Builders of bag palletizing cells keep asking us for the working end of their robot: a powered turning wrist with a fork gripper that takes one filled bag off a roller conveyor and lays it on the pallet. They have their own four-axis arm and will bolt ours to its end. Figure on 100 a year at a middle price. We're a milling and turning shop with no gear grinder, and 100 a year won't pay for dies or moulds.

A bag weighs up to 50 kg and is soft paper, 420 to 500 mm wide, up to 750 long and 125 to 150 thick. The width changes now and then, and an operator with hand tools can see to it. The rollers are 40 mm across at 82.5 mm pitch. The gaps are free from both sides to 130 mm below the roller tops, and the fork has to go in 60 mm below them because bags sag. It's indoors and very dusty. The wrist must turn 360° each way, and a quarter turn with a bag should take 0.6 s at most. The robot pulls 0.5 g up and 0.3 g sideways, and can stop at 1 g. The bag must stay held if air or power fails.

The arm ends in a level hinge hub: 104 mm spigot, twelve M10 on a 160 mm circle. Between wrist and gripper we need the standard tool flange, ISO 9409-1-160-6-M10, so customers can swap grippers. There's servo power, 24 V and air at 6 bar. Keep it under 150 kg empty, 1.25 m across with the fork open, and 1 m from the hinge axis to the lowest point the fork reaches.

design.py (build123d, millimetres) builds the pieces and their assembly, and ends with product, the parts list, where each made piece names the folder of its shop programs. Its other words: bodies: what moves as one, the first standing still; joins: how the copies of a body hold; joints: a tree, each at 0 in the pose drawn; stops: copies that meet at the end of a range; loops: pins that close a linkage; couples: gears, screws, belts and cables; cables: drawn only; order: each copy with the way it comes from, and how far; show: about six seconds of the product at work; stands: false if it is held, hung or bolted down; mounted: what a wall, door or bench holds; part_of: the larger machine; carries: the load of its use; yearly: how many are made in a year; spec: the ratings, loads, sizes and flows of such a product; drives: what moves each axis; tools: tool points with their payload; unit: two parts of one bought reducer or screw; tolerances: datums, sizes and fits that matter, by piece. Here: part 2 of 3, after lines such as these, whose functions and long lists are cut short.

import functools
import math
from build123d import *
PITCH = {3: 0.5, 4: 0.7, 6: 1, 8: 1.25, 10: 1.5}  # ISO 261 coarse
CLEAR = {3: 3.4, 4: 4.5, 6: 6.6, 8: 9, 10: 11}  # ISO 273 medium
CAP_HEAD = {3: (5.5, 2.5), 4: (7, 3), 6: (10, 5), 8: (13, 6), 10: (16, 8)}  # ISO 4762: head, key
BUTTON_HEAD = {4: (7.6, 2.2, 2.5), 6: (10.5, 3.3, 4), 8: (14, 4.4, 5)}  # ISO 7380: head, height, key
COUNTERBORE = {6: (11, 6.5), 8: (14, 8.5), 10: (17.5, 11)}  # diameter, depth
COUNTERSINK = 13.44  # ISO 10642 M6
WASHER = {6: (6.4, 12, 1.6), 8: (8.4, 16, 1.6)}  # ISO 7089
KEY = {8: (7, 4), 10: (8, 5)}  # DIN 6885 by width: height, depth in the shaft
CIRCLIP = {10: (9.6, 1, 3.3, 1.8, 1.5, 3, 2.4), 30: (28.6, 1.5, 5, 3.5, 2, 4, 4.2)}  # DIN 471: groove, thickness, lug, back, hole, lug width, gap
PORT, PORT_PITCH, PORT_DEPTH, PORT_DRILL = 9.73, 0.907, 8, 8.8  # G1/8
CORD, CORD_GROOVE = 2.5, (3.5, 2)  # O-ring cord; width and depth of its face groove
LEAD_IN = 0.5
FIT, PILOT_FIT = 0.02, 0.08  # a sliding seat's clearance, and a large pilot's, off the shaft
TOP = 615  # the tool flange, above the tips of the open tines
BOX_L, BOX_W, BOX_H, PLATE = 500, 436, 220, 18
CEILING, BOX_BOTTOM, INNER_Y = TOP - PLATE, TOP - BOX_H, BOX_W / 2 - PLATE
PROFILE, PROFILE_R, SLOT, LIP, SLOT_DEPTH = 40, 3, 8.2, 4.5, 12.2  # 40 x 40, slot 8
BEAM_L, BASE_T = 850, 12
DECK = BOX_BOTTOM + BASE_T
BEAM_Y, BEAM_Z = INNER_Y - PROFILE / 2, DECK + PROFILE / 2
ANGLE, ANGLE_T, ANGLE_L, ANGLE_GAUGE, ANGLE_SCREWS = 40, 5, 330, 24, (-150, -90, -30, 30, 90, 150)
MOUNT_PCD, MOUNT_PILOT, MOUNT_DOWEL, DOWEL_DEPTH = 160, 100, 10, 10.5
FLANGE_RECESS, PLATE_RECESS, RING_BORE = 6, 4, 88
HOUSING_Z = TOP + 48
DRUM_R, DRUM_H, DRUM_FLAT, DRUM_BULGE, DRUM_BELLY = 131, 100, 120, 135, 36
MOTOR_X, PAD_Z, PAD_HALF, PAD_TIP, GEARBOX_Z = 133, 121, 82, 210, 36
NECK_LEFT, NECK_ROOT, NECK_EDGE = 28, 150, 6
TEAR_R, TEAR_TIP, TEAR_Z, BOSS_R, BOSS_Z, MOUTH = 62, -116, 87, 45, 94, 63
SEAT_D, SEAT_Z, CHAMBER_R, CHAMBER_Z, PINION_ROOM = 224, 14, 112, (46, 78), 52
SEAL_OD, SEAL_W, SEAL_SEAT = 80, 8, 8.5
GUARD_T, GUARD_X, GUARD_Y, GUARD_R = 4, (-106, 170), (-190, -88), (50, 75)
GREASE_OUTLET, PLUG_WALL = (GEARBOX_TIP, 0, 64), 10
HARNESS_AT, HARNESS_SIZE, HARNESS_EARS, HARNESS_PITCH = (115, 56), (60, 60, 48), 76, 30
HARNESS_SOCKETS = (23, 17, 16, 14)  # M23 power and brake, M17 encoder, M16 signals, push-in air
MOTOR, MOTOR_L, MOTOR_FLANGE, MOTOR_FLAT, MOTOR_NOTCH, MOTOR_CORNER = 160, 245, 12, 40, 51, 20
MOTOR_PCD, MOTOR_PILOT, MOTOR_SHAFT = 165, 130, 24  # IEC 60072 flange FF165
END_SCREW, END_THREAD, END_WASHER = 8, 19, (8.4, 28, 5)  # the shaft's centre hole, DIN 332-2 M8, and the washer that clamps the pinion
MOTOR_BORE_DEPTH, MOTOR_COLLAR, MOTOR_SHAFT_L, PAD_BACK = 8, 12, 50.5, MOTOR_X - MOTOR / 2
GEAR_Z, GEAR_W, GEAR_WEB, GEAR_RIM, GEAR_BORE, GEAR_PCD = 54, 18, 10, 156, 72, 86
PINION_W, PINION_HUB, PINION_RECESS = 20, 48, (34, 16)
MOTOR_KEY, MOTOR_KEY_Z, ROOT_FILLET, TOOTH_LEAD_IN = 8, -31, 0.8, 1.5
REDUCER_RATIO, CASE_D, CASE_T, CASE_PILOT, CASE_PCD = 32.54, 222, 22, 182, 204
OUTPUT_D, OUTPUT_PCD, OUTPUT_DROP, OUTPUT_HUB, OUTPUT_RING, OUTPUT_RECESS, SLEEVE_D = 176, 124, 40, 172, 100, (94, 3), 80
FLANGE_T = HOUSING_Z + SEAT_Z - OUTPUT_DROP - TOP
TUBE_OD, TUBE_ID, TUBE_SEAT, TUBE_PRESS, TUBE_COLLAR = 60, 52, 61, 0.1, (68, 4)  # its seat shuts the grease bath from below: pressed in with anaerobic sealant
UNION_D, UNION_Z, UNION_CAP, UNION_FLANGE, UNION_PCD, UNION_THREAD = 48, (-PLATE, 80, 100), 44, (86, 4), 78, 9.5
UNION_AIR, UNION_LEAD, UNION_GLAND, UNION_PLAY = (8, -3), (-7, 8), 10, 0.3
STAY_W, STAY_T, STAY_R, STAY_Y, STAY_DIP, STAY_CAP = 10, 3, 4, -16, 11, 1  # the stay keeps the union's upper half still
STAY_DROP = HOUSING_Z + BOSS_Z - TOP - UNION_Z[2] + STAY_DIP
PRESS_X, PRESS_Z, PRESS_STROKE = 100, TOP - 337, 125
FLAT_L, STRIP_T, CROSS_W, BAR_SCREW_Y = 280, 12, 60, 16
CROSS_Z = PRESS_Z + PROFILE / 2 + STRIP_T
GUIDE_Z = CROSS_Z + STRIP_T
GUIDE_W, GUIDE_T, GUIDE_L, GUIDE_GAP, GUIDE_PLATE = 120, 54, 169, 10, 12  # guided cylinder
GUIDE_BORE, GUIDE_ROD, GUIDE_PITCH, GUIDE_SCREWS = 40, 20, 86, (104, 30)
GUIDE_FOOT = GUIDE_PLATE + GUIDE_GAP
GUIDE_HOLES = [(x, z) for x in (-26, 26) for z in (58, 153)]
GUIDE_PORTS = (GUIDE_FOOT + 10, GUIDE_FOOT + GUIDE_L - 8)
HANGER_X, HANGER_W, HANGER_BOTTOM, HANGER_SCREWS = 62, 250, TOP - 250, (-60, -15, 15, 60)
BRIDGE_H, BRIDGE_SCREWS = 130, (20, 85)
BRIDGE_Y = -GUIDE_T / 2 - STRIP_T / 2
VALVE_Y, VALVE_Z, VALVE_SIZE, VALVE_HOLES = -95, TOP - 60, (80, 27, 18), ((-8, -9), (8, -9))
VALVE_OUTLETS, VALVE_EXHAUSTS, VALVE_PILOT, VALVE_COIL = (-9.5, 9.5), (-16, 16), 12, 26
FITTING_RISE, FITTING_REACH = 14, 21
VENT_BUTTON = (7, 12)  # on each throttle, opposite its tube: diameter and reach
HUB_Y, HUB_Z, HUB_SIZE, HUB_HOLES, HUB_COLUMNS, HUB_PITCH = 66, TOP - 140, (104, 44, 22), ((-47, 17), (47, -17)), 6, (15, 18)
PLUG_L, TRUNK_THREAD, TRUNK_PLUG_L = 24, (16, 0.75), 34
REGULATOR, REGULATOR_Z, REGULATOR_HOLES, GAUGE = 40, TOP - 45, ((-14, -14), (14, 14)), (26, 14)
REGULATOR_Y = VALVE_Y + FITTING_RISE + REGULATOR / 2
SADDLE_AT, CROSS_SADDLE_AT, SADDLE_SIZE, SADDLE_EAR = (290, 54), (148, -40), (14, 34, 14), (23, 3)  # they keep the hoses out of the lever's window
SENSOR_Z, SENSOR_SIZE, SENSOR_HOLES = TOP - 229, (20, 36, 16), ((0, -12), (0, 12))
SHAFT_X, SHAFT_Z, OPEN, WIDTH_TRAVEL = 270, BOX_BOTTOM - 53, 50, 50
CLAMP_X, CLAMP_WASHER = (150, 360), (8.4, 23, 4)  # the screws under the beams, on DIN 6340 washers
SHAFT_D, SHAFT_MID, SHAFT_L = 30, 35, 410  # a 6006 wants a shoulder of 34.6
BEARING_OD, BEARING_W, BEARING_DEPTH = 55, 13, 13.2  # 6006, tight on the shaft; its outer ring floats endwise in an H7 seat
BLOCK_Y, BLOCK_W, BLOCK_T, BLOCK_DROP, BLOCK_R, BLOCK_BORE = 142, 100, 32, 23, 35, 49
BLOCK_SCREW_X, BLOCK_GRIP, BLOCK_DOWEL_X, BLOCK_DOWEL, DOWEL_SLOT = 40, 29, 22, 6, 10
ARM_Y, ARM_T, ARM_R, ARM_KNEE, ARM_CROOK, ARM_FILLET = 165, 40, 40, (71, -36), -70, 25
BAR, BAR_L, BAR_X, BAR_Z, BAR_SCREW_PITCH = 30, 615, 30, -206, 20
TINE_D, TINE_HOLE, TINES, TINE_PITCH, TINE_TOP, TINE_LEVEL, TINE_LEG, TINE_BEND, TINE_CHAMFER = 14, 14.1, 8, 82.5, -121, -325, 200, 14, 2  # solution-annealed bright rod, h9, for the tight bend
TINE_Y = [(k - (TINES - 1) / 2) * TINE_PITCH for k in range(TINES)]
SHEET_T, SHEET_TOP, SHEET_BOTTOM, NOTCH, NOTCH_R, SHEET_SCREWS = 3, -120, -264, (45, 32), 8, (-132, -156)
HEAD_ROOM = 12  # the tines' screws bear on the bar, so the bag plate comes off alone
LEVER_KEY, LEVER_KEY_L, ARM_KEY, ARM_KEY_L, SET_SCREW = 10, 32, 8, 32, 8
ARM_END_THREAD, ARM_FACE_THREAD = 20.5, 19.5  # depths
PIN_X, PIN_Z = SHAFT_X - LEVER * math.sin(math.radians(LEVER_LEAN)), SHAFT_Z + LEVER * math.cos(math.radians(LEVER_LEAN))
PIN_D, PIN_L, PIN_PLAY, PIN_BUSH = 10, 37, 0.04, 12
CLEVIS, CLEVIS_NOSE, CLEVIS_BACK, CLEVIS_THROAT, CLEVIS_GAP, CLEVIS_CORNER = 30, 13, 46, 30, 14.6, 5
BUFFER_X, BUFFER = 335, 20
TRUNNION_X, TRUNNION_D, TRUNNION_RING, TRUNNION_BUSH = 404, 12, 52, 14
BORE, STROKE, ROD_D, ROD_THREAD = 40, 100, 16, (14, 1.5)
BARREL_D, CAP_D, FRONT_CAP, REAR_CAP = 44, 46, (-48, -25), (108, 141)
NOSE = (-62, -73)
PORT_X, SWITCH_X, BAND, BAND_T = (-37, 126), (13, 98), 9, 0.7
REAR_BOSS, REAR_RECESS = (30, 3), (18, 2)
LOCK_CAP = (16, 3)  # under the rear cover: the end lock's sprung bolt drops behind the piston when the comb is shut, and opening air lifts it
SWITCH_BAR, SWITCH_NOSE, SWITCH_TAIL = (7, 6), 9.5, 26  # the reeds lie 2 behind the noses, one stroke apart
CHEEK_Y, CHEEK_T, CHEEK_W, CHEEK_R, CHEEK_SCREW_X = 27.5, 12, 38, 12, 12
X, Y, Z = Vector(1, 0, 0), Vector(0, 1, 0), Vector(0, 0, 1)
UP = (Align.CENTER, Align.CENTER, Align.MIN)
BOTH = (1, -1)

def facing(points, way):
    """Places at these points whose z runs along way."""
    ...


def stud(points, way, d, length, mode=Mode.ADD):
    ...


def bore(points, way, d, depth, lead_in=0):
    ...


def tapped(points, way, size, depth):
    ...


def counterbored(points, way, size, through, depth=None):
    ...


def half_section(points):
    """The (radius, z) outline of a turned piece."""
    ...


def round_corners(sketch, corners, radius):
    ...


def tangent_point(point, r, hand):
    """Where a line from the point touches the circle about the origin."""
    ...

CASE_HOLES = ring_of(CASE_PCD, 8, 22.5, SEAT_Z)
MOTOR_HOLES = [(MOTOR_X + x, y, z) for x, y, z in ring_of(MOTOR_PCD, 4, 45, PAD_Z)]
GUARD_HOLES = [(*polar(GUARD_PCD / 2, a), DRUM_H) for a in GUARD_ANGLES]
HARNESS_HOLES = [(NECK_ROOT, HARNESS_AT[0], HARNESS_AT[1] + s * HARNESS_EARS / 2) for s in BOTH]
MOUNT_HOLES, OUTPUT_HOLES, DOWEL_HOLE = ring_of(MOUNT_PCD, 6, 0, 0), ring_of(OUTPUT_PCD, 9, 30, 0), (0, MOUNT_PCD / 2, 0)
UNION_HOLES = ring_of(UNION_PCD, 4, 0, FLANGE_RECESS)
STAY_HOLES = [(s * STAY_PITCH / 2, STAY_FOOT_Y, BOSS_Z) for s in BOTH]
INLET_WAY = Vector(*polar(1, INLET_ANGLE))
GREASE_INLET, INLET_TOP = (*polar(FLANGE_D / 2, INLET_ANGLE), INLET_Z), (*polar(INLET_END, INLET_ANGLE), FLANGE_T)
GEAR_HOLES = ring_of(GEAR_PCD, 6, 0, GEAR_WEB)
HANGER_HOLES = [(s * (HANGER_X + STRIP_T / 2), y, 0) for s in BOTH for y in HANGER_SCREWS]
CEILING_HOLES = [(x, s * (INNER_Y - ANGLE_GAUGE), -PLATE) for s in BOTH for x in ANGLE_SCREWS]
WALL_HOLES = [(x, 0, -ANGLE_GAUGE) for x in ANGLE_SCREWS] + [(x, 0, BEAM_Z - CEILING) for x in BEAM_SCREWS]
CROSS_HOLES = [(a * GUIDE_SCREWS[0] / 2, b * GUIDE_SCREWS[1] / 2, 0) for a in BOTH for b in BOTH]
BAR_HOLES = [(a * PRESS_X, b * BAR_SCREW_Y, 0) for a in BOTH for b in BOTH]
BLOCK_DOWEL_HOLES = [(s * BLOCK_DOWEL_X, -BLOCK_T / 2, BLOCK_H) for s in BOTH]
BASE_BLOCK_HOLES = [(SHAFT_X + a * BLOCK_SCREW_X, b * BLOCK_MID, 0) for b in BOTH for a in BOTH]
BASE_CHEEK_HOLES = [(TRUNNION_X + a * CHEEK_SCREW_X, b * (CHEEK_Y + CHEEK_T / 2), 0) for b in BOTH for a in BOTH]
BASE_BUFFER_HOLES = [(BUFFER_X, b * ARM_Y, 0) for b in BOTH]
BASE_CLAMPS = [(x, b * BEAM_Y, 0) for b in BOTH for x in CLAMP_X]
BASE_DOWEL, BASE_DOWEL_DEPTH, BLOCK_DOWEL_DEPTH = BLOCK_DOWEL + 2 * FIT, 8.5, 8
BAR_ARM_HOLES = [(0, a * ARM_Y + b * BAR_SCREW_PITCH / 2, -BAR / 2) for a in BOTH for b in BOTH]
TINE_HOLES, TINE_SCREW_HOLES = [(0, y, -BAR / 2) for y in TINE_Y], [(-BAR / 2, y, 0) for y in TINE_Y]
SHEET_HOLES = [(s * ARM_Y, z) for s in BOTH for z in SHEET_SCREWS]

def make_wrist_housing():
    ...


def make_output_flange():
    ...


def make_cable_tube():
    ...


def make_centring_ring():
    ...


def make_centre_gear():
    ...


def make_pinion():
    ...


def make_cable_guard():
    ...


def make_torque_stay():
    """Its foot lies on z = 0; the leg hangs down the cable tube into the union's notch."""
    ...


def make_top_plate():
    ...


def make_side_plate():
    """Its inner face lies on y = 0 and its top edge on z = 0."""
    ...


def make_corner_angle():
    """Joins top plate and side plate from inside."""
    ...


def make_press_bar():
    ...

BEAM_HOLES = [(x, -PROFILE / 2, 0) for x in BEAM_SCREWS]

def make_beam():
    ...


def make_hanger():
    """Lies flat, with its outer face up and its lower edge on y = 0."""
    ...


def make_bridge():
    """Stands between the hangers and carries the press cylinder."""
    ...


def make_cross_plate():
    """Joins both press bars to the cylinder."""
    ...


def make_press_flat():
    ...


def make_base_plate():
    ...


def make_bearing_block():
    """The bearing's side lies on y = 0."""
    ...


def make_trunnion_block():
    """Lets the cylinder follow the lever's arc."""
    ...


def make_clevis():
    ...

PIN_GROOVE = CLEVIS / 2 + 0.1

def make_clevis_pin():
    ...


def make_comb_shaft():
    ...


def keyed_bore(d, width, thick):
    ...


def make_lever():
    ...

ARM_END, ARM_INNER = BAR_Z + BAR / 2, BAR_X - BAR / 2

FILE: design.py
def arm_outline():
    crook = (ARM_INNER, ARM_CROOK)
    outer, inner = tangent_point(ARM_KNEE, ARM_R, 1), tangent_point(crook, ARM_R, -1)
    with BuildSketch() as arm:
        with BuildLine():
            Polyline(inner, crook, (ARM_INNER, ARM_END), (ARM_INNER + BAR, ARM_END), ARM_KNEE, outer)
            ThreePointArc(outer, (0, ARM_R), inner)
        make_face()
        round_corners(arm, [crook, ARM_KNEE], ARM_FILLET)
    return arm.sketch


def make_swing_arm():
    with BuildPart() as arm:
        extrude(Plane.XZ * arm_outline(), ARM_T / 2, both=True)
        keyed_bore(SHAFT_D, ARM_KEY, ARM_T)
        bore([(0, 0, 0)], Z, SET_SCREW, ARM_R)
        tapped([(BAR_X, s * BAR_SCREW_PITCH / 2, ARM_END) for s in BOTH], Z, 8, ARM_END_THREAD)
        tapped([(ARM_INNER, 0, z) for z in SHEET_SCREWS], X, 6, ARM_FACE_THREAD)
    return arm.part


def make_tine_bar():
    with BuildPart() as bar:
        Box(BAR, BAR_L, BAR)
        bore(TINE_HOLES, Z, TINE_HOLE, BAR, LEAD_IN)
        bore(TINE_SCREW_HOLES, X, CLEAR[6], BAR / 2)
        counterbored(BAR_ARM_HOLES, Z, 8, BAR)
    return bar.part


TINE_SHANK, TINE_SCREW = TINE_TOP - TINE_LEVEL, TINE_TOP - BAR_Z


def make_tine():
    with BuildPart() as tine:
        with BuildLine():
            FilletPolyline((0, 0, 0), (0, 0, -TINE_SHANK), (-TINE_LEG, 0, -TINE_SHANK), radius=TINE_BEND)
        with BuildSketch():
            Circle(TINE_D / 2)
        sweep()
        chamfer([e for face in tine.faces().filter_by(GeomType.PLANE) for e in face.edges()], TINE_CHAMFER)
        bore([(-TINE_D / 2, 0, -TINE_SCREW)], X, 6, TINE_D)  # its screw keeps it from turning and sliding
    return tine.part


def bag_plate_outline():
    with BuildSketch() as plate:
        with Locations((0, SHEET_BOTTOM)):
            Rectangle(BAR_L, SHEET_TOP - SHEET_BOTTOM, align=(Align.CENTER, Align.MIN))
        with Locations(*[(y + TINE_PITCH / 2, SHEET_BOTTOM) for y in TINE_Y[:-1]]):  # the conveyor's rollers pass here
            RectangleRounded(NOTCH[0], 2 * NOTCH[1], NOTCH_R, mode=Mode.SUBTRACT)
        fillet(plate.vertices().group_by(Axis.Y)[0] + plate.vertices().group_by(Axis.Y)[-1], 3)
        with Locations(*SHEET_HOLES):
            Circle(CLEAR[6] / 2, mode=Mode.SUBTRACT)
        with Locations(*[(y, BAR_Z) for y in TINE_Y]):
            Circle(HEAD_ROOM / 2, mode=Mode.SUBTRACT)
    return plate.sketch


def make_bag_plate():
    with BuildPart() as plate:
        extrude(bag_plate_outline(), SHEET_T)
    return plate.part


# ---- Bought units
def make_motor_body():
    """Its mounting face lies on z = 0; the plugs are on +x."""
    h = MOTOR / 2
    with BuildPart() as motor:
        with BuildSketch() as flange:
            Rectangle(MOTOR, MOTOR)
            chamfer(flange.vertices(), MOTOR_CORNER)
        extrude(amount=MOTOR_FLANGE)
        with BuildSketch():
            Rectangle(MOTOR, MOTOR)
            with PolarLocations(0, 4):
                Polygon((h, MOTOR_FLAT), (h, h), (MOTOR_FLAT, h), (MOTOR_NOTCH, MOTOR_NOTCH), align=None, mode=Mode.SUBTRACT)
        extrude(amount=MOTOR_L)
        stud([(0, 0, MOTOR_L)], Z, 40, 16)  # encoder cap
        stud([(0, 0, 0)], -Z, MOTOR_PILOT - PILOT_FIT, MOTOR_BORE_DEPTH - 2)
        with Locations((h, -8, 194)):  # encoder plug
            Box(36, 36, 52, align=(Align.MIN, Align.CENTER, Align.CENTER))
        with Locations((h, -8, 220)):
            Box(38, 40, 8, align=(Align.MIN, Align.CENTER, Align.MIN))
        with Locations((h + 6, -26, 192)):
            Box(22, 4, 40, align=(Align.MIN, Align.CENTER, Align.CENTER), mode=Mode.SUBTRACT)
        with Locations((h, 0, 126)):  # power and brake plug
            Box(18, 50, 60, align=(Align.MIN, Align.CENTER, Align.CENTER))
        bore([(89, 25, 126)], -Y, 10.2, 5)
        bore([(104, 10, 194)], -Y, 7.2, 5)
        bore([(x - MOTOR_X, y, 0) for x, y, _ in MOTOR_HOLES], Z, CLEAR[10], MOTOR_FLANGE)
        face_groove(MOTOR_PILOT + 2, 0, Z)
        bore([(0, 0, -MOTOR_BORE_DEPTH)], Z, 35.1, MOTOR_L - 20)
        bore([(0, 0, 35)], Z, 86, 130)
    return motor.part


def make_motor_rotor():
    with BuildPart() as rotor:
        stud([(0, 0, -MOTOR_COLLAR)], Z, 35, MOTOR_L - 20)
        stud([(0, 0, 35.2)], Z, 85, 129.6)
        stud([(0, 0, -MOTOR_SHAFT_L)], Z, MOTOR_SHAFT - FIT, MOTOR_SHAFT_L)
        chamfer(rotor.edges().group_by(Axis.Z)[0], LEAD_IN)
        bore([(0, 0, -MOTOR_SHAFT_L)], Z, END_SCREW, END_THREAD)
        with BuildSketch(Plane.YZ.offset(MOTOR_SHAFT / 2 - KEY[MOTOR_KEY][1])):
            with Locations((0, MOTOR_KEY_Z)):
                SlotOverall(ARM_KEY_L, MOTOR_KEY, rotation=90)
        extrude(amount=MOTOR_KEY, mode=Mode.SUBTRACT)
    return rotor.part


def face_groove(inner, z, way):
    with BuildSketch(Plane((0, 0, z), z_dir=way)) as groove:
        Circle(inner / 2 + CORD_GROOVE[0])
        Circle(inner / 2, mode=Mode.SUBTRACT)
    extrude(groove.sketch, CORD_GROOVE[1], mode=Mode.SUBTRACT)


def make_reducer_case():
    """Its seat lies on z = 0."""
    with BuildPart() as case:
        stud([(0, 0, -34)], Z, CASE_PILOT - PILOT_FIT, 58)
        chamfer(case.edges().filter_by(GeomType.CIRCLE), 1)
        stud([(0, 0, 0)], -Z, CASE_D, CASE_T)
        bore([(0, 0, -34)], Z, OUTPUT_HUB, 58)
        bore([(0, 0, 14)], Z, OUTPUT_HUB + 3, 10)
        bore([(x, y, 0) for x, y, _ in CASE_HOLES], -Z, CLEAR[10], CASE_T)
        face_groove(CASE_PILOT + 1, 0, -Z)
    return case.part


def make_reducer_output():
    with BuildPart() as output:
        stud([(0, 0, -OUTPUT_DROP)], Z, OUTPUT_D - PILOT_FIT, OUTPUT_DROP - 34.1)
        chamfer(output.edges().group_by(Axis.Z)[0], LEAD_IN)
        stud([(0, 0, -OUTPUT_DROP)], Z, OUTPUT_HUB - 0.1, OUTPUT_DROP + 22)
        stud([(0, 0, 14.1)], Z, OUTPUT_HUB + 2.5, 7.9)
        bore([(0, 0, -OUTPUT_DROP)], Z, 66, 2 * OUTPUT_DROP)
        bore([(0, 0, -5)], Z, SLEEVE_D, OUTPUT_DROP)
        bore([(0, 0, -5)], Z, SLEEVE_D + 8, 10)
        bore([(x, y, -OUTPUT_DROP) for x, y, _ in OUTPUT_HOLES], Z, 10, 18)
        bore([(*DOWEL_HOLE[:2], -OUTPUT_DROP)], Z, MOUNT_DOWEL + 0.2, DOWEL_DEPTH)
        bore([(0, 0, -OUTPUT_DROP)], Z, *OUTPUT_RECESS)
        face_groove(OUTPUT_RING - 1, -OUTPUT_DROP, Z)
    return output.part


SLEEVE_FACE = GEAR_Z - SEAT_Z


def make_reducer_input():
    with BuildPart() as sleeve:
        stud([(0, 0, SLEEVE_FACE)], Z, GEAR_BORE - FIT, 8)
        chamfer(sleeve.edges().group_by(Axis.Z)[-1], LEAD_IN)
        stud([(0, 0, SLEEVE_FACE)], -Z, 100, 16)
        stud([(0, 0, SLEEVE_FACE)], -Z, SLEEVE_D - 0.1, SLEEVE_FACE + 4.9)
        stud([(0, 0, -4.9)], Z, SLEEVE_D + 7, 9.8)
        bore([(0, 0, -5)], Z, 64, 2 * SLEEVE_FACE)
        bore([(x, y, SLEEVE_FACE) for x, y, _ in GEAR_HOLES], -Z, 6, 13)
    return sleeve.part


def union_spindle(play, mode):
    """The spindle and its collar, on which the union's halves turn."""
    top = UNION_Z[1] + UNION_PLAY
    stud([(0, 0, top)], -Z, 20 - play, top - 20 - play / 2, mode)
    stud([(0, 0, 30 + play / 2)], Z, 28 - play, 30 - play, mode)


def union_glands(z, way):
    """A push-in socket for the 8 mm hose, and the gland of the lead."""
    stud([(*UNION_AIR, z)], way, 14, UNION_GLAND)
    stud([(*UNION_LEAD, z)], way, 12, UNION_GLAND)
    bore([Vector(*UNION_AIR, z) + way * UNION_GLAND], -way, 8.2, 14)


def make_union_rotor():
    """Turns with the tool; its flange also backs the cable tube's collar."""
    (low, high, _), (flange, thick) = UNION_Z, UNION_FLANGE
    with BuildPart() as rotor:
        stud([(0, 0, low)], Z, UNION_D, high - low)
        chamfer(rotor.edges().filter_by(GeomType.CIRCLE), 1)
        stud([(0, 0, FLANGE_RECESS)], -Z, flange, thick)
        with BuildSketch(Plane.XY.offset(FLANGE_RECESS)):
            Circle(TUBE_COLLAR[0] / 2 + 1)
            Circle(UNION_D / 2, mode=Mode.SUBTRACT)
        extrude(amount=-UNION_PLAY, mode=Mode.SUBTRACT)
        stud([(0, 0, FLANGE_RECESS - thick)], Z, TUBE_ID - 2 * PILOT_FIT, 2 * thick)  # its pilot in the tube
        bore(UNION_HOLES, -Z, CLEAR[4], thick)
        union_spindle(0, Mode.SUBTRACT)
        union_glands(low, -Z)
    return rotor.part


def make_union_stator():
    _, low, high = UNION_Z
    with BuildPart() as stator:
        stud([(0, 0, low + UNION_PLAY)], Z, UNION_CAP, high - low - UNION_PLAY)
        union_spindle(0.1, Mode.ADD)
        with Locations((0, STAY_Y + 2 * STAY_CAP, high)):  # the notch for the stay
            Box(STAY_W + 2 * STAY_CAP, UNION_CAP, STAY_DIP + 3, align=(Align.CENTER, Align.MAX, Align.MAX), mode=Mode.SUBTRACT)
        union_glands(high, Z)
    return stator.part


def make_stay_cap():
    """Rubber between stay and notch, so that the union floats and doesn't knock at each reversal."""
    with BuildPart() as cap:
        with Locations((0, 0, -STAY_CAP)):
            Box(STAY_W + 2 * STAY_CAP, STAY_T + 2 * STAY_CAP, STAY_DIP + 2 * STAY_CAP, align=UP)
        chamfer(cap.edges().group_by(Axis.Z)[0], LEAD_IN)
        Box(STAY_W, STAY_T, 2 * STAY_DIP, align=UP, mode=Mode.SUBTRACT)
    return cap.part


def make_lip_seal():
    """Rotary shaft seal, type A; the air side lies on z = 0."""
    r, h, w = TUBE_OD / 2, (SEAL_OD - TUBE_OD) / 2, SEAL_W
    ring = [(0.93, 0), (1, 0.1), (1, 0.9), (0.93, 1), (0.76, 1), (0.72, 0.95), (0.72, 0.28)]
    lip = [(0.3, 0.28), (0.25, 0.42), (0.36, 0.6), (0.36, 0.88), (0.3, 0.95), (0.23, 0.95), (0, 0.72), (0.205, 0.28), (0.22, 0)]
    with BuildPart() as seal:
        revolve(half_section([(r + a * h, b * w) for a, b in ring] + [(r + a * w, b * w) for a, b in lip]), Axis.Z)
    return seal.part


def make_o_ring(inner):
    with BuildPart() as ring:
        Torus((inner + CORD) / 2, CORD / 2)
    return ring.part


PISTON_L = REAR_CAP[0] + 7 - FRONT_CAP[1] - STROKE


def make_comb_cylinder():
    """About its trunnion; the rod leaves toward -x."""
    with BuildPart() as body:
        for start, end in (FRONT_CAP, REAR_CAP):
            stud([(start, 0, 0)], X, CAP_D, end - start)
        chamfer(body.edges().filter_by(GeomType.CIRCLE), 1.5)
        stud([(FRONT_CAP[1], 0, 0)], X, BARREL_D, REAR_CAP[0] - FRONT_CAP[1])
        stud([(FRONT_CAP[0], 0, 0)], -X, 21, FRONT_CAP[0] - NOSE[0])
        with BuildSketch(Plane.YZ.offset(NOSE[0])):
            RegularPolygon(12, 6, major_radius=False)
        extrude(amount=NOSE[1] - NOSE[0])
        with BuildSketch(Plane.YZ.offset(REAR_CAP[1])):
            RegularPolygon(REAR_BOSS[0] / 2, 8, major_radius=False, rotation=22.5)
        extrude(amount=REAR_BOSS[1])
        bore([(REAR_CAP[1] + REAR_BOSS[1], 0, 0)], -X, *REAR_RECESS, 1)
        stud([(PORT_X[1], 0, 0)], -Z, LOCK_CAP[0], CAP_D / 2 + LOCK_CAP[1])
        stud([(-9, 0, 0)], X, TRUNNION_RING - 2, 12)
        stud([(0, -TRUNNION_RING / 2, 0)], Y, TRUNNION_D + 4, TRUNNION_RING)
        stud([(0, 1 - CHEEK_Y - CHEEK_T, 0)], Y, TRUNNION_D - 2 * FIT, 2 * (CHEEK_Y + CHEEK_T - 1))
        bore([(FRONT_CAP[1] - 0.1, 0, 0)], X, BORE, PISTON_L + STROKE + 0.2)
        bore([(NOSE[1], 0, 0)], X, ROD_D + 0.1, -NOSE[1])
        for x in PORT_X:
            with Locations((x, 0, CAP_D / 2)):
                Box(16, 16, 3, mode=Mode.SUBTRACT)
            bore([(x, 0, PORT_FACE)], -Z, PORT, PORT_DEPTH)
            bore([(x, CAP_D / 2, 0)], -Y, 9, 3)  # cushion needle
            stud([(x, CAP_D / 2 - 3, 0)], Y, 4, 2.5)
    return body.part


PORT_FACE = CAP_D / 2 - 1.5
ROD_SHOULDER = PIN_X + CLEVIS_BACK - TRUNNION_X
ROD_TIP = ROD_SHOULDER - (CLEVIS_BACK - CLEVIS_THROAT - 0.5)


def make_piston_rod():
    with BuildPart() as rod:
        stud([(FRONT_CAP[1], 0, 0)], X, BORE - 0.1, PISTON_L)
        stud([(ROD_SHOULDER, 0, 0)], X, ROD_D, FRONT_CAP[1] - ROD_SHOULDER)
        stud([(ROD_TIP, 0, 0)], X, ROD_THREAD[0], ROD_SHOULDER - ROD_TIP)
        chamfer(rod.edges().group_by(Axis.X)[0], 1)
        with Locations(*[(ROD_SHOULDER + 7, s * ROD_D / 2, 0) for s in BOTH]):  # flats for a 14 spanner
            Box(8, 2, ROD_D, mode=Mode.SUBTRACT)
    return rod.part


def make_band_clip():
    def outline(grown):
        with BuildSketch(Plane.YZ) as shape:
            Circle(BARREL_D / 2 + grown)
            Rectangle(SWITCH_BAR[0] + 2 * grown, BARREL_D / 2 + SWITCH_BAR[1] + grown, align=(Align.CENTER, Align.MIN))
        return shape.sketch

    with BuildPart() as band:
        extrude(outline(BAND_T), BAND / 2, both=True)
        extrude(outline(0), BAND / 2, both=True, mode=Mode.SUBTRACT)
    return band.part


def make_reed_switch():
    along = (Align.MIN, Align.CENTER, Align.MIN)
    with BuildPart() as switch:
        with Locations((BAND / 2, 0, BARREL_D / 2)):
            Box(9, 13, 12, align=along)
        fillet(switch.edges().group_by(Axis.Z)[-1], 3)
        with Locations((-SWITCH_NOSE, 0, BARREL_D / 2)):
            Box(SWITCH_NOSE + SWITCH_TAIL, *SWITCH_BAR, align=along)
    return switch.part


def make_cable_saddle():
    length, width, high = SADDLE_SIZE
    with BuildPart() as saddle:
        Box(length, width, high, align=UP)
        fillet(saddle.edges().filter_by(Axis.X).group_by(Axis.Z)[-1], 4)
        with Locations((0, 0, 2)):
            Box(length, width - 6, high - 4.5, align=UP, mode=Mode.SUBTRACT)
        with Locations((0, SADDLE_EAR[0] - 1, 0)):
            Box(length, length, SADDLE_EAR[1], align=UP)
        bore([(0, SADDLE_EAR[0], 0)], Z, CLEAR[4], SADDLE_EAR[1])
    return saddle.part


def make_press_cylinder():
    """Guided cylinder; z = 0 is the underside of its end plate, drawn in."""
    with BuildPart() as body:
        with Locations((0, 0, GUIDE_FOOT)):
            Box(GUIDE_W, GUIDE_T, GUIDE_L, align=UP)
        chamfer(body.edges().filter_by(Axis.Z), 2)
        bore([(s * GUIDE_PITCH / 2, 0, GUIDE_FOOT) for s in BOTH], Z, GUIDE_ROD + 0.1, GUIDE_L)
        bore([(0, 0, GUIDE_FOOT)], Z, ROD_D + 0.1, 16)
        bore([(0, 0, GUIDE_FOOT + 14.9)], Z, GUIDE_BORE, PRESS_STROKE + 12.2)
        bore([(x, GUIDE_T / 2, z) for x, z in GUIDE_HOLES], -Y, CLEAR[6], GUIDE_T)
        bore([(0, GUIDE_T / 2, z) for z in GUIDE_PORTS], -Y, PORT, PORT_DEPTH - 1)
        with Locations(*[(s * 34, GUIDE_T / 2, GUIDE_FOOT) for s in BOTH]):  # switch grooves
            Box(5, 10, GUIDE_L, align=UP, mode=Mode.SUBTRACT)
    return body.part


def make_press_slide():
    with BuildPart() as slide:
        Box(GUIDE_W - 2, GUIDE_T - 4, GUIDE_PLATE, align=UP)
        stud([(s * GUIDE_PITCH / 2, 0, GUIDE_PLATE) for s in BOTH], Z, GUIDE_ROD, GUIDE_GAP + GUIDE_L + 20)
        stud([(0, 0, GUIDE_PLATE)], Z, ROD_D, GUIDE_GAP + 15 + PRESS_STROKE)
        stud([(0, 0, GUIDE_FOOT + 15 + PRESS_STROKE)], Z, GUIDE_BORE - 0.1, 12)
        bore(CROSS_HOLES, Z, 8, GUIDE_PLATE)
    return slide.part


def make_groove_switch():
    with BuildPart() as switch:
        Box(5, 5, 24, align=(Align.CENTER, Align.MAX, Align.CENTER))
    return switch.part


def make_valve_body():
    """Lies on z = 0 with its outlets at +y."""
    length, tall, thick = VALVE_SIZE
    with BuildPart() as body:
        Box(length, tall, thick, align=UP)
        fillet(body.edges().filter_by(Axis.X), 1)
        bore([(*p, 0) for p in VALVE_HOLES], Z, 3.3, thick)
        bore([(x, tall / 2, thick / 2) for x in VALVE_OUTLETS], -Y, PORT, PORT_DEPTH)
        bore([(x, -tall / 2, thick / 2) for x in (0, *VALVE_EXHAUSTS)], Y, PORT, PORT_DEPTH)
    return body.part


COIL_GLAND = (VALVE_SIZE[0] / 2 + VALVE_PILOT + (VALVE_COIL + 1) / 2, (VALVE_SIZE[1] + VALVE_COIL) / 2 + 20, 0)


def make_valve_coil():
    """Pilot block, coil and plug, for the +x end of a valve."""
    length, tall, thick = VALVE_SIZE
    start, along = length / 2 + VALVE_PILOT, (Align.MIN, Align.CENTER, Align.CENTER)
    with BuildPart() as coil:
        with Locations((length / 2, 0, 0)):
            Box(VALVE_PILOT + VALVE_COIL, tall - 1, thick - 0.6, align=along)
        with Locations((start + 1, tall / 2 + 12, 0)):
            Box(VALVE_COIL - 1, VALVE_COIL, thick - 2, align=along)
        stud([COIL_GLAND], -Y, 13, 8)
        stud([(start + VALVE_COIL, 0, 0)], X, 12, 4)
    return coil.part


def threaded_stud(hexagon):
    """The G1/8 end of a fitting, which seats on z = 0."""
    stud([(0, 0, 0)], -Z, PORT, 6)
    with BuildSketch() as flats:
        RegularPolygon(6.5, 6, major_radius=False)
    extrude(flats.sketch, hexagon)


def make_fitting(*tubes, needle=False):
    """A swivelling push-in elbow, or with two tubes a tee; with a needle it throttles one way, and a button vents its line."""
    with BuildPart() as fitting:
        threaded_stud(5)
        stud([(0, 0, 5)], Z, 12, FITTING_RISE + 2)
        for tube, way in zip(tubes, (X, -X)):
            stud([(0, 0, FITTING_RISE)], way, tube + 3.5, FITTING_REACH - 2)
            stud([way * (FITTING_REACH - 2) + Z * FITTING_RISE], way, tube + 4.5, 2)
            bore([way * FITTING_REACH + Z * FITTING_RISE], -way, tube + 0.2, 14)
        if needle:
            stud([(0, 0, FITTING_RISE + 7)], Z, 7, 4)
            stud([(0, 0, FITTING_RISE)], -X, *VENT_BUTTON)
    return fitting.part


def make_silencer():
    with BuildPart() as silencer:
        threaded_stud(4)
        stud([(0, 0, 4)], Z, 10, 2)
    return silencer.part


def make_regulator():
    """Its back lies on y = 0; ports at both sides, switching gauge in front, locking knob at +z."""
    h = REGULATOR / 2
    with BuildPart() as regulator:
        Box(REGULATOR, REGULATOR, REGULATOR, align=(Align.CENTER, Align.MAX, Align.CENTER))
        stud([(0, -h, h)], Z, 30, 42)
        stud([(0, -REGULATOR, 0)], -Y, *GAUGE)
        for s in BOTH:
            bore([(s * h, -h, 0)], -s * X, PORT, PORT_DEPTH)
        bore([(x, 0, z) for x, z in REGULATOR_HOLES], -Y, CLEAR[4], REGULATOR)
    return regulator.part


HUB_SOCKETS = [((k - (HUB_COLUMNS - 1) / 2) * HUB_PITCH[0], s * HUB_PITCH[1] / 2, HUB_SIZE[2]) for s in BOTH for k in range(HUB_COLUMNS)]
TRUNK_SOCKET = (HUB_SIZE[0] / 2, 0, HUB_SIZE[2] / 2)


def make_distribution_box():
    """Lies on z = 0; the trunk cable plugs in at +x."""
    with BuildPart() as box:
        Box(*HUB_SIZE, align=UP)
        fillet(box.edges().filter_by(Axis.Z), 3)
        bore([TRUNK_SOCKET], -X, TRUNK_THREAD[0], 8)
        bore(HUB_SOCKETS, -Z, 8, 8)
        bore([(*p, 0) for p in HUB_HOLES], Z, CLEAR[4], HUB_SIZE[2])
    return box.part


def make_plug(d, length):
    """A round cable plug with a threaded coupling ring; it seats on z = 0."""
    with BuildPart() as plug:
        stud([(0, 0, 0)], -Z, d, 7)
        stud([(0, 0, 0)], Z, d + 2, 9)
        stud([(0, 0, 0)], Z, d, length)
    return plug.part


def make_bag_sensor():
    """Its back lies on y = 0, and it looks down."""
    width, high, thick = SENSOR_SIZE
    with BuildPart() as sensor:
        Box(width, thick, high, align=(Align.CENTER, Align.MAX, Align.CENTER))
        stud([(0, -thick / 2, -high / 2)], -Z, 11, 1)
        bore([(x, 0, z) for x, z in SENSOR_HOLES], -Y, CLEAR[3], thick)
    return sensor.part


HARNESS_GLANDS = [(s * HARNESS_PITCH / 2, t * 11 + HARNESS_SIZE[2] / 2) for s in BOTH for t in BOTH]


def make_harness_connector():
    """Lies on z = 0; the arm's four lines plug in on top, each in a socket of its own, and the wrist's leave by glands at +y."""
    width, length, high = HARNESS_SIZE
    with BuildPart() as connector:
        Box(width, length, high, align=UP)
        Box(20, HARNESS_EARS + 14, 5, align=UP)
        fillet(connector.edges().filter_by(Axis.Z), 3)
        stud([(x, length / 2, z) for x, z in HARNESS_GLANDS], Y, 15, 12)
        for d, (s, t) in zip(HARNESS_SOCKETS, [(s, t) for s in BOTH for t in BOTH]):
            mouth = [(s * HARNESS_PITCH / 2, t * HARNESS_PITCH / 2, high + 16)]
            stud(mouth, -Z, d, 16)
            bore(mouth, -Z, d - 5.8, 14)
        bore([(0, s * HARNESS_EARS / 2, 0) for s in BOTH], Z, CLEAR[6], 5)
    return connector.part


def make_buffer():
    with BuildPart() as buffer:
        stud([(0, 0, 0)], -Z, BUFFER, BUFFER)
        fillet(buffer.edges().group_by(Axis.Z)[0], 2)
        stud([(0, 0, 0)], Z, 6, 10)
    return buffer.part


# ---- Standard parts
def make_sleeve(outer, inner, length):
    with BuildPart() as sleeve:
        stud([(0, 0, 0)], Z, outer, length)
        bore([(0, 0, 0)], Z, inner, length)
    return sleeve.part


def make_flanged_bush(inner, outer, length, flange, thick):
    """The underside of its flange lies on z = 0."""
    with BuildPart() as bush:
        stud([(0, 0, 0)], Z, flange, thick)
        stud([(0, 0, 0)], -Z, outer, length - thick)
        bore([(0, 0, thick)], -Z, inner, length)
    return bush.part


def hex_socket(z, across, depth):
    with BuildSketch(Plane.XY.offset(z)) as socket:
        RegularPolygon(across / 2, 6, major_radius=False)
    extrude(socket.sketch, -depth, mode=Mode.SUBTRACT)


def make_screw(d, length, head, key):
    """head: its outline, from the shank outward and up to the axis."""
    with BuildPart() as screw:
        revolve(half_section([(0, -length), (d / 2 - LEAD_IN, -length), (d / 2, LEAD_IN - length), *head]), Axis.Z)
        hex_socket(head[-1][1], key, 0.35 * d)
    return screw.part


def make_cap_screw(d, length):
    head, key = CAP_HEAD[d]
    return make_screw(d, length, [(d / 2, 0), (head / 2, 0), (head / 2, 0.9 * d), (head / 2 - 0.1 * d, d), (0, d)], key)


def make_button_screw(d, length):
    head, high, key = BUTTON_HEAD[d]
    return make_screw(d, length, [(d / 2, 0), (head / 2, 0), (head / 2, 0.2 * high), (0.4 * head, 0.65 * high), (0.24 * head, high), (0, high)], key)


def make_countersunk_screw(length):
    return make_screw(6, length, [(3, 3 - COUNTERSINK / 2), (COUNTERSINK / 2, 0), (0, 0)], 4)


def make_set_screw(d, length):
    return make_screw(d, length, [(d / 2, 0), (0, 0)], d / 2)


def make_screw_plug():
    return make_screw(PORT, PORT_DEPTH, [(PORT / 2, 0), (0, 0)], 5)


def make_washer(d):
    return make_sleeve(WASHER[d][1], WASHER[d][0], WASHER[d][2])


def make_dowel(d, length):
    with BuildPart() as dowel:
        stud([(0, 0, 0)], Z, d, length)
        chamfer(dowel.edges().filter_by(GeomType.CIRCLE), 0.6)
    return dowel.part


def make_key(width, length):
    with BuildPart() as key:
        with BuildSketch():
            SlotOverall(length, width)
        extrude(amount=KEY[width][0])
        chamfer(key.faces().filter_by(Axis.Z).edges(), 0.3)
    return key.part


def make_circlip(shaft):
    groove, thick, lug, back, hole, wide, gap = CIRCLIP[shaft]
    inner, across = groove / 2, (gap + wide) / 2
    with BuildPart() as ring:
        with BuildSketch():
            with Locations((0, 0.2 * back)):
                Circle(inner + 0.8 * back)
            with Locations((-across, -0.6 * inner), (across, -0.6 * inner)):
                Rectangle(wide, inner + lug, align=(Align.CENTER, Align.MAX))
            Circle(inner + lug, mode=Mode.INTERSECT)
            Circle(inner, mode=Mode.SUBTRACT)
            Rectangle(gap, inner + 2 * lug, align=(Align.CENTER, Align.MAX), mode=Mode.SUBTRACT)
            with Locations(*[(s * across, -math.sqrt((inner + lug - hole) ** 2 - across**2)) for s in BOTH]):
                Circle(hole / 2, mode=Mode.SUBTRACT)
        extrude(amount=thick)
    return ring.part


def make_slot_nut():
    """Slot 8, M8; its shoulders bear on the lips at z = 0."""
    flank = [(3.9, 1.2), (3.9, 0), (6.75, 0), (6.75, -4), (4.35, -6.4)]
    with BuildPart() as nut:
        with BuildSketch(Plane.YZ.offset(-8)):
            Polygon(*flank, *[(-y, z) for y, z in reversed(flank)], align=None)
        extrude(amount=22, dir=X)
        with Locations((11.65, 0, -5.95)):
            Sphere(1.75)  # the sprung ball
        bore([(0, 0, 2)], -Z, 8, 10)
    return nut.part


# ---- Places. The right carriage is drawn, and the left one is the same turned half round.
SIDES = [Rot(0, 0, 0), Rot(0, 0, 180)]
HOUSING, FLANGE = Pos(0, 0, HOUSING_Z), Pos(0, 0, TOP)
REDUCER, GEAR = HOUSING * Pos(0, 0, SEAT_Z), HOUSING * Pos(0, 0, GEAR_Z)
MOTOR_AT, PINION = HOUSING * Pos(MOTOR_X, 0, PAD_Z), HOUSING * Pos(MOTOR_X, 0, GEAR_Z)
HARNESS = HOUSING * Plane((NECK_ROOT, *HARNESS_AT), x_dir=Y, z_dir=X).location
WALLS = [side * Pos(0, INNER_Y, CEILING) for side in SIDES]
ANGLES = [wall * Rot(180, 0, 0) for wall in WALLS]
BEAMS = [side * Pos(0, BEAM_Y, BEAM_Z) for side in SIDES]
HANGERS = [side * Plane((HANGER_X, 0, HANGER_BOTTOM), x_dir=Y, z_dir=X).location for side in SIDES]
VALVES = [side * Plane((HANGER_X + STRIP_T, VALVE_Y, VALVE_Z), x_dir=-Y, z_dir=X).location for side in SIDES]
COILS = [valve * Pos(0, 0, VALVE_SIZE[2] / 2) * Rot(0, turn, 0) for valve in VALVES for turn in (0, 180)]
HUB = Plane((HANGER_X + STRIP_T, HUB_Y, HUB_Z), x_dir=Y, z_dir=X).location
GUIDE, SENSOR = Pos(0, 0, GUIDE_Z), Pos(0, BRIDGE_Y - STRIP_T / 2, SENSOR_Z)
REGULATOR_AT = Plane((-HANGER_X - STRIP_T, REGULATOR_Y, REGULATOR_Z), x_dir=Y, z_dir=-Z).location

GROOVE_SWITCHES = [GUIDE * Pos(s * 34, GUIDE_T / 2, GUIDE_FOOT + 21 + z) for s, z in ((1, 0), (-1, PRESS_STROKE))]
BASES = [side * Pos(0, 0, BOX_BOTTOM) for side in SIDES]
SADDLES = [Pos(s * x, y, DECK) * Rot(0, 0, s * turn) for s in BOTH for (x, y), turn in ((SADDLE_AT, 0), (CROSS_SADDLE_AT, -90))]
BLOCKS = [side * Pos(SHAFT_X, 0, SHAFT_Z) * end * Pos(0, BLOCK_Y, 0) for side in SIDES for end in SIDES]
BARRELS = [side * Pos(TRUNNION_X, 0, PIN_Z) for side in SIDES]
CHEEKS = [barrel * end * Pos(0, CHEEK_Y, 0) for barrel in BARRELS for end in SIDES]
SWITCHES = [barrel * Pos(x, 0, 0) * Rot(0, turn, 0) for barrel in BARRELS for x, turn in zip(SWITCH_X, (0, 180))]
CLEVISES = [side * Pos(PIN_X, 0, PIN_Z) for side in SIDES]
COMBS = [side * Pos(SHAFT_X, 0, SHAFT_Z) * Rot(0, -OPEN, 0) for side in SIDES]
ARMS = [comb * Pos(0, s * ARM_Y, 0) for comb in COMBS for s in BOTH]
BARS = [comb * Pos(BAR_X, 0, BAR_Z) for comb in COMBS]
SHEETS = [comb * Plane((ARM_INNER - SHEET_T, 0, 0), x_dir=Y, z_dir=X).location for comb in COMBS]
TO_Y, TO_MINUS_Y = Rot(-90, 0, 0), Rot(90, 0, 0)


def on(places, points, way, rise=0):
    """Places for screws and pins at a piece's points, with z along way and so far above them."""
    return [place * spot * Pos(0, 0, rise) for place in places for spot in facing(points, way)]


def port(place, point, way, toward):
    """A fitting in the port at point, with its tube leaving toward a direction of the whole product."""
    spot = place * facing([point], way)[0]
    return Plane(spot.position, x_dir=toward, z_dir=Plane(spot).z_dir).location


VALVE_MID = VALVE_SIZE[2] / 2
COMB_TEES = [port(VALVES[0], (x, VALVE_SIZE[1] / 2, VALVE_MID), Y, X) for x in VALVE_OUTLETS]
PRESS_OUTLETS = [port(VALVES[1], (x, VALVE_SIZE[1] / 2, VALVE_MID), Y, X) for x in VALVE_OUTLETS]
VALVE_FEEDS = [port(valve, (0, -VALVE_SIZE[1] / 2, VALVE_MID), -Y, -X) for valve in VALVES]
AIR_OUT, AIR_IN = (port(REGULATOR_AT, (s * REGULATOR / 2, -REGULATOR / 2, 0), s * X, -X) for s in BOTH)
COMB_PORTS = [port(barrel, (x, 0, PORT_FACE), Z, Y) for barrel in BARRELS for x in PORT_X]
PRESS_PORTS = [port(GUIDE, (0, GUIDE_T / 2, z), Y, s * Z) for z, s in zip(GUIDE_PORTS, BOTH)]
PLUGS, (TRUNK_PLUG,) = on([HUB], HUB_SOCKETS, Z), on([HUB], [TRUNK_SOCKET], X)

if __name__ == "__main__":
    cap, button, washer, dowel = map(functools.cache, (make_cap_screw, make_button_screw, make_washer, make_dowel))
    side_plate, corner_angle, beam, hanger = make_side_plate(), make_corner_angle(), make_beam(), make_hanger()
    press_bar, press_flat, base_plate = make_press_bar(), make_press_flat(), make_base_plate()
    bearing_block, trunnion_block, clevis, clevis_pin = make_bearing_block(), make_trunnion_block(), make_clevis(), make_clevis_pin()
    comb_shaft, lever, swing_arm, tine_bar, tine, bag_plate = make_comb_shaft(), make_lever(), make_swing_arm(), make_tine_bar(), make_tine(), make_bag_plate()
    comb_cylinder, piston_rod, band_clip, reed_switch, groove_switch = make_comb_cylinder(), make_piston_rod(), make_band_clip(), make_reed_switch(), make_groove_switch()
    valve_body, valve_coil, silencer, m8_plug = make_valve_body(), make_valve_coil(), make_silencer(), make_plug(8, PLUG_L)
    elbow, tee, throttle = make_fitting(6), make_fitting(6, 6), make_fitting(6, needle=True)
    outer_ring, inner_ring = make_sleeve(BEARING_OD, 38.2, BEARING_W), make_sleeve(38, SHAFT_D, BEARING_W)
    trunnion_bush = make_flanged_bush(TRUNNION_D, TRUNNION_BUSH, 9, 20, 1)
    lever_bush, arm_key, lever_key = make_sleeve(PIN_BUSH, PIN_D, 12), make_key(ARM_KEY, ARM_KEY_L), make_key(LEVER_KEY, LEVER_KEY_L)
    shaft_circlip, pin_circlip, slot_nut, buffer, saddle = make_circlip(SHAFT_D), make_circlip(PIN_D), make_slot_nut(), make_buffer(), make_cable_saddle()
    countersunk_screw, set_screw, screw_plug = make_countersunk_screw(25), make_set_screw(SET_SCREW, 10), make_screw_plug()
    clamp_washer = make_sleeve(CLAMP_WASHER[1], CLAMP_WASHER[0], CLAMP_WASHER[2])
    end_washer = make_sleeve(END_WASHER[1], END_WASHER[0], END_WASHER[2])
    lying = lambda points, z: [(*p[:2], z) for p in points]
    assembly = Compound(children=[
        HOUSING * make_wrist_housing(),  # Wrist housing-1
        HOUSING * Pos(0, 0, CHAMBER_Z[1] + SEAL_SEAT) * Rot(180, 0, 0) * make_lip_seal(),  # Tube seal-1
        *[place * screw_plug for place in on([HOUSING], [GREASE_OUTLET], X) + on([FLANGE], [GREASE_INLET], INLET_WAY, -LEAD_IN)],  # Grease plug
        REDUCER * make_reducer_case(),  # Reducer case-1
        REDUCER * make_reducer_output(),  # Reducer output-1
        REDUCER * make_reducer_input(),  # Reducer input-1
        REDUCER * Pos(0, 0, CORD / 2 - CORD_GROOVE[1]) * make_o_ring(CASE_PILOT + 2),  # Reducer O-ring-1
        REDUCER * Pos(0, 0, CORD_GROOVE[1] - CORD / 2 - OUTPUT_DROP) * make_o_ring(OUTPUT_RING),  # Output O-ring-1
        *[place * cap(10, 40) for place in on([HOUSING], CASE_HOLES, -Z, CASE_T)],  # Reducer screw
        GEAR * make_centre_gear(),  # Centre gear-1
        *[place * cap(6, 20) for place in on([GEAR], GEAR_HOLES, Z)],  # Gear screw
        MOTOR_AT * make_motor_body(),  # Servo motor-1
        MOTOR_AT * make_motor_rotor(),  # Motor rotor-1
        MOTOR_AT * Pos(0, 0, CORD_GROOVE[1] - CORD / 2) * make_o_ring(MOTOR_PILOT + 3),  # Motor O-ring-1
        *[place * cap(10, 30) for place in on([HOUSING], MOTOR_HOLES, Z, MOTOR_FLANGE)],  # Motor screw
        MOTOR_AT * Pos(MOTOR_SHAFT / 2 - KEY[MOTOR_KEY][1], 0, MOTOR_KEY_Z) * Rot(0, 90, 0) * arm_key,  # Motor key-1
        PINION * make_pinion(),  # Pinion-1
        PINION * Pos(0, 0, PINION_RECESS[1] - END_WASHER[2]) * end_washer,  # Pinion washer-1
        PINION * Pos(0, 0, PINION_RECESS[1] - END_WASHER[2]) * Rot(180, 0, 0) * cap(END_SCREW, 20),  # Pinion screw, thread lock-1
        HOUSING * Pos(0, 0, DRUM_H) * make_cable_guard(),  # Cable guard-1
        *[place * button(6, 16) for place in on([HOUSING], GUARD_HOLES, Z, GUARD_T)],  # Guard screw
        HARNESS * make_harness_connector(),  # Harness connector-1
        *[place * cap(6, 16) for place in on([HOUSING], HARNESS_HOLES, X, 5)],  # Connector screw
        FLANGE * make_output_flange(),  # Output flange-1
        FLANGE * Pos(0, 0, FLANGE_RECESS) * make_cable_tube(),  # Cable tube-1
        *[place * cap(10, 25) for place in on([FLANGE], OUTPUT_HOLES, -Z, -COUNTERBORE[10][1])],  # Flange screw
        *[FLANGE * Pos(*DOWEL_HOLE[:2], z - 10) * dowel(MOUNT_DOWEL, 20) for z in (0, FLANGE_T)],  # Flange dowel
        FLANGE * make_union_rotor(),  # Union rotor-1
        FLANGE * make_union_stator(),  # Union stator-1
        *[place * cap(4, 12) for place in on([FLANGE], UNION_HOLES, -Z, UNION_FLANGE[1])],  # Union screw
        HOUSING * Pos(0, 0, BOSS_Z) * make_torque_stay(),  # Torque stay-1
        HOUSING * Pos(0, STAY_Y - STAY_T / 2, BOSS_Z - STAY_DROP) * make_stay_cap(),  # Stay cap-1
        *[place * button(4, 10) for place in on([HOUSING], STAY_HOLES, Z, STAY_T)],  # Stay screw
        FLANGE * Pos(0, 0, -PLATE_RECESS) * make_centring_ring(),  # Centring ring-1
        FLANGE * make_top_plate(),  # Top plate-1
        *[place * cap(10, 35) for place in on([FLANGE], MOUNT_HOLES, -Z, PLATE)],  # Mounting screw
        *[place * side_plate for place in WALLS],  # Side plate
        *[place * corner_angle for place in ANGLES],  # Corner angle
        *[place * cap(6, 16) for place in on([FLANGE], CEILING_HOLES, -Z, ANGLE_T)],  # Ceiling screw
        *[place * cap(6, 16) for place in on(WALLS, WALL_HOLES[:len(ANGLE_SCREWS)], -Y, ANGLE_T)],  # Wall screw
        *[place * beam for place in BEAMS],  # Beam
        *[place * washer(6) for place in on(BEAMS, BEAM_HOLES, -Y, -SLOT_DEPTH)],  # Beam washer
        *[place * cap(6, 40) for place in on(BEAMS, BEAM_HOLES, -Y, WASHER[6][2] - SLOT_DEPTH)],  # Beam screw
        *[place * hanger for place in HANGERS],  # Hanger
        *[place * cap(6, 25) for place in on([FLANGE], HANGER_HOLES, Z, -COUNTERBORE[6][1])],  # Hanger screw
        Pos(0, BRIDGE_Y, HANGER_BOTTOM) * make_bridge(),  # Bridge-1
        *[place * cap(6, 25) for s in BOTH for place in facing([(s * (HANGER_X + STRIP_T), BRIDGE_Y, HANGER_BOTTOM + z) for z in BRIDGE_SCREWS], s * X)],  # Bridge screw
        GUIDE * make_press_cylinder(),  # Press cylinder-1
        GUIDE * make_press_slide(),  # Press slide-1
        *[place * groove_switch for place in GROOVE_SWITCHES],  # Press switch
        *[place * cap(6, 65) for place in on([GUIDE], [(x, GUIDE_T / 2, z) for x, z in GUIDE_HOLES], Y)],  # Cylinder screw
        *[place * throttle for place in PRESS_OUTLETS],  # Press throttle
        Pos(0, 0, CROSS_Z) * make_cross_plate(),  # Cross plate-1
        *[place * washer(8) for place in on([Pos(0, 0, CROSS_Z)], CROSS_HOLES, -Z)],  # Cross plate washer
        *[place * button(8, 25) for place in on([Pos(0, 0, CROSS_Z)], CROSS_HOLES, -Z, WASHER[8][2])],  # Cross plate screw
        *[Pos(s * PRESS_X, 0, CROSS_Z - STRIP_T) * press_flat for s in BOTH],  # Press flat
        *[Pos(s * PRESS_X, 0, PRESS_Z) * Rot(0, 0, 90) * press_bar for s in BOTH],  # Press bar
        *[Pos(x, y, PRESS_Z + PROFILE / 2 - LIP) * Rot(0, 0, math.copysign(90, y)) * slot_nut for x, y, _ in BAR_HOLES],  # Press bar nut
        *[place * cap(8, 35) for place in on([GUIDE], BAR_HOLES, Z)],  # Press bar screw
        REGULATOR_AT * make_regulator(),  # Regulator-1
        *[place * cap(4, 50) for place in on([REGULATOR_AT], [(x, -REGULATOR, z) for x, z in REGULATOR_HOLES], -Y)],  # Regulator screw
        AIR_IN * make_fitting(8, 6),  # Supply tee-1
        *[place * elbow for place in VALVE_FEEDS],  # Check valve
        SENSOR * make_bag_sensor(),  # Bag sensor-1
        *[place * cap(3, 25) for place in on([SENSOR], [(x, -SENSOR_SIZE[2], z) for x, z in SENSOR_HOLES], -Y)],  # Sensor screw
        VALVES[0] * valve_body,  # Comb valve-1
        *[place * valve_coil for place in COILS[:2]],  # Comb valve coil
        VALVES[1] * valve_body,  # Press valve-1
        *[place * valve_coil for place in COILS[2:]],  # Press valve coil
        *[place * cap(3, 25) for place in on(VALVES, lying(VALVE_HOLES, VALVE_SIZE[2]), Z)],  # Valve screw
        *[place * silencer for place in on(VALVES, [(x, -VALVE_SIZE[1] / 2, VALVE_MID) for x in VALVE_EXHAUSTS], -Y)],  # Silencer
        *[place * elbow for place in [AIR_OUT, *PRESS_PORTS]],  # Elbow
        *[place * tee for place in COMB_TEES],  # Branch tee
        HUB * make_distribution_box(),  # Distribution box-1
        *[place * cap(4, 30) for place in on([HUB], lying(HUB_HOLES, HUB_SIZE[2]), Z)],  # Box screw
        *[place * m8_plug for place in PLUGS],  # M8 plug
        TRUNK_PLUG * make_plug(TRUNK_THREAD[0], TRUNK_PLUG_L),  # Trunk plug-1
        *[place * base_plate for place in BASES],  # Base plate
        *[base * Pos(x, y, BASE_T + LIP) * Rot(180, 0, 0) * slot_nut for base in BASES for x, y, _ in BASE_CLAMPS],  # Clamp nut
        *[place * clamp_washer for place in on(BASES, BASE_CLAMPS, -Z)],  # Clamp washer
        *[place * button(8, 35) for place in on(BASES, BASE_CLAMPS, -Z, CLAMP_WASHER[2])],  # Clamp screw
        *[place * buffer for place in on(BASES, BASE_BUFFER_HOLES, Z)],  # Buffer
        *[place * saddle for place in SADDLES],  # Cable clamp
        *[place * cap(4, 12) for place in on(SADDLES, [(0, *SADDLE_EAR)], Z)],  # Cable clamp screw
        *[place * trunnion_block for place in CHEEKS],  # Trunnion block
        *[place * TO_MINUS_Y * trunnion_bush for place in CHEEKS],  # Trunnion bush
        *[place * countersunk_screw for place in on(BASES, BASE_CHEEK_HOLES, -Z)],  # Trunnion screw
        *[place * comb_cylinder for place in BARRELS],  # Comb cylinder
        *[place * piston_rod for place in BARRELS],  # Piston rod
        *[place * band_clip for place in SWITCHES],  # Band clip
        *[place * reed_switch for place in SWITCHES],  # Reed switch
        *[place * throttle for place in COMB_PORTS],  # Comb throttle
        *[place * clevis for place in CLEVISES],  # Clevis
        *[place * TO_Y * clevis_pin for place in CLEVISES],  # Clevis pin
        *[place * end * TO_Y * Pos(0, 0, PIN_GROOVE) * pin_circlip for place in CLEVISES for end in SIDES],  # Pin circlip
        *[place * bearing_block for place in BLOCKS],  # Bearing block
        *[place * TO_MINUS_Y * outer_ring for place in BLOCKS],  # Bearing outer ring
        *[place * TO_MINUS_Y * inner_ring for place in BLOCKS],  # Bearing inner ring
        *[place * cap(8, 40) for place in on(BASES, BASE_BLOCK_HOLES, -Z, BLOCK_GRIP)],  # Block screw
        *[place * dowel(BLOCK_DOWEL, 16) for place in on(BLOCKS, BLOCK_DOWEL_HOLES, Z, -BLOCK_DOWEL_DEPTH)],  # Block dowel
        *[place * comb_shaft for place in COMBS],  # Comb shaft
        *[comb * end * TO_Y * Pos(0, 0, BLOCK_Y) * shaft_circlip for comb in COMBS for end in SIDES],  # Shaft circlip
        *[place * lever for place in COMBS],  # Lever
        *[place * TO_Y * Pos(0, 0, -6) * lever_bush for place in CLEVISES],  # Lever bush
        *[place * Pos(0, 0, SHAFT_MID / 2 - KEY[LEVER_KEY][1]) * Rot(0, 0, 90) * lever_key for place in COMBS],  # Lever key
        *[place * set_screw for place in on(COMBS, [(0, 0, FIT - SHAFT_MID / 2)], -Z, 10)],  # Lever set screw
        *[place * swing_arm for place in ARMS],  # Swing arm
        *[place * Pos(0, 0, SHAFT_D / 2 - KEY[ARM_KEY][1]) * Rot(0, 0, 90) * arm_key for place in ARMS],  # Arm key
        *[place * set_screw for place in on(ARMS, [(0, 0, SHAFT_D / 2 - KEY[ARM_KEY][1] + KEY[ARM_KEY][0])], Z, 10)],  # Arm set screw
        *[place * tine_bar for place in BARS],  # Tine bar
        *[place * cap(8, 40) for place in on(BARS, BAR_ARM_HOLES, -Z, -COUNTERBORE[8][1])],  # Arm screw
        *[comb * Pos(BAR_X, y, TINE_TOP) * tine for comb in COMBS for y in TINE_Y],  # Tine
        *[place * bag_plate for place in SHEETS],  # Bag plate
        *[place * button(6, 20) for place in on(BARS, TINE_SCREW_HOLES, -X) + on(SHEETS, lying(SHEET_HOLES, 0), -Z)],  # Tine screw, thread lock
    ])


# ---- Words for the product's description
def copies(name, first, count=1):
    return [f"{name}-{k}" for k in range(first, first + count)]


def share(side, **counts):
    """The copies on one side, from how many of each piece a side has."""
    return [copy for name, n in counts.items() for copy in copies(name.replace("_", " "), side * n + 1, n)]


def at(place, *point):
    return [round(v, 3) for v in (place * Pos(*point)).position]


def way(place, direction):
    return [round(v, 5) for v in (place * Pos(direction)).position - place.position]


def put(names, direction=None, travel=60):
    step = {"put": [names] if isinstance(names, str) else names}
    return step if direction is None else {**step, "from": list(direction), "travel": travel}


def group(name, steps, direction, travel):
    return [{"group": name, "steps": steps}, put("@" + name, direction, travel)]


def made(material, finish):
    return {"material": material, "finish": finish}


def bought(name, material, finish, grams, threads=()):
    return {"bought": name, "material": material, "finish": finish, "grams": grams, **({"threads": list(threads)} if threads else {})}


def thread(d, start, direction, length, male=False):
    pitch = dict([(PORT, PORT_PITCH), ROD_THREAD, TRUNK_THREAD, *PITCH.items()])[d]
    return {"male": male, "d": d, "pitch": pitch, "from": list(start), "to": list(Vector(start) + direction * length)}


def route(d, finish, *legs):
    """A hose or cable along corners, given as a body's name followed by its points, and bent round each at 4 d."""
    corners = []
    for leg in legs:
        corners += [(leg[0], Vector(*p)) for p in leg[1:]]
    runs = [b[1] - a[1] for a, b in zip(corners, corners[1:])]
    through = [(*corners[0], runs[0])]
    for (body, corner), before, after in zip(corners[1:], runs, runs[1:]):
        back = min(4 * d * math.tan(math.radians(max(before.get_angle(after), 10)) / 2), 0.9 * (corner - through[-1][1]).length, 0.9 * after.length)
        through += [(body, corner - before.normalized() * back, before), (body, corner + after.normalized() * back, after)]
    through.append((*corners[-1], runs[-1]))
    return {"d": d, "finish": finish, "through": [[body, [round(v, 2) for v in p], [round(v, 4) for v in t.normalized()]] for body, p, t in through]}


def leaving(fitting, straight=24, end=1):
    """Where a tube starts in a fitting, and its first corner."""
    return [at(fitting, end * reach, 0, FITTING_RISE) for reach in (FITTING_REACH - 6, FITTING_REACH + straight)]


def into_box(k, *corners):
    """A lead's last corners, from (y, z) beside the box: the upper row's leads lie side by side toward -y, the lower row's toward +y."""
    row, column = divmod(k, HUB_COLUMNS)
    bend = at(PLUGS[k], 0, 0, PLUG_L + 16 + 4.5 * (HUB_COLUMNS - 1 - column if row else column))
    return ["frame", *[(bend[0], *corner) for corner in corners], bend, at(PLUGS[k], 0, 0, PLUG_L)]


def below(coil, z):
    """Where a lead leaves a coil's plug, and its first corner."""
    x, y, _ = start = at(coil, *COIL_GLAND)
    return [start, (x, y, z)]
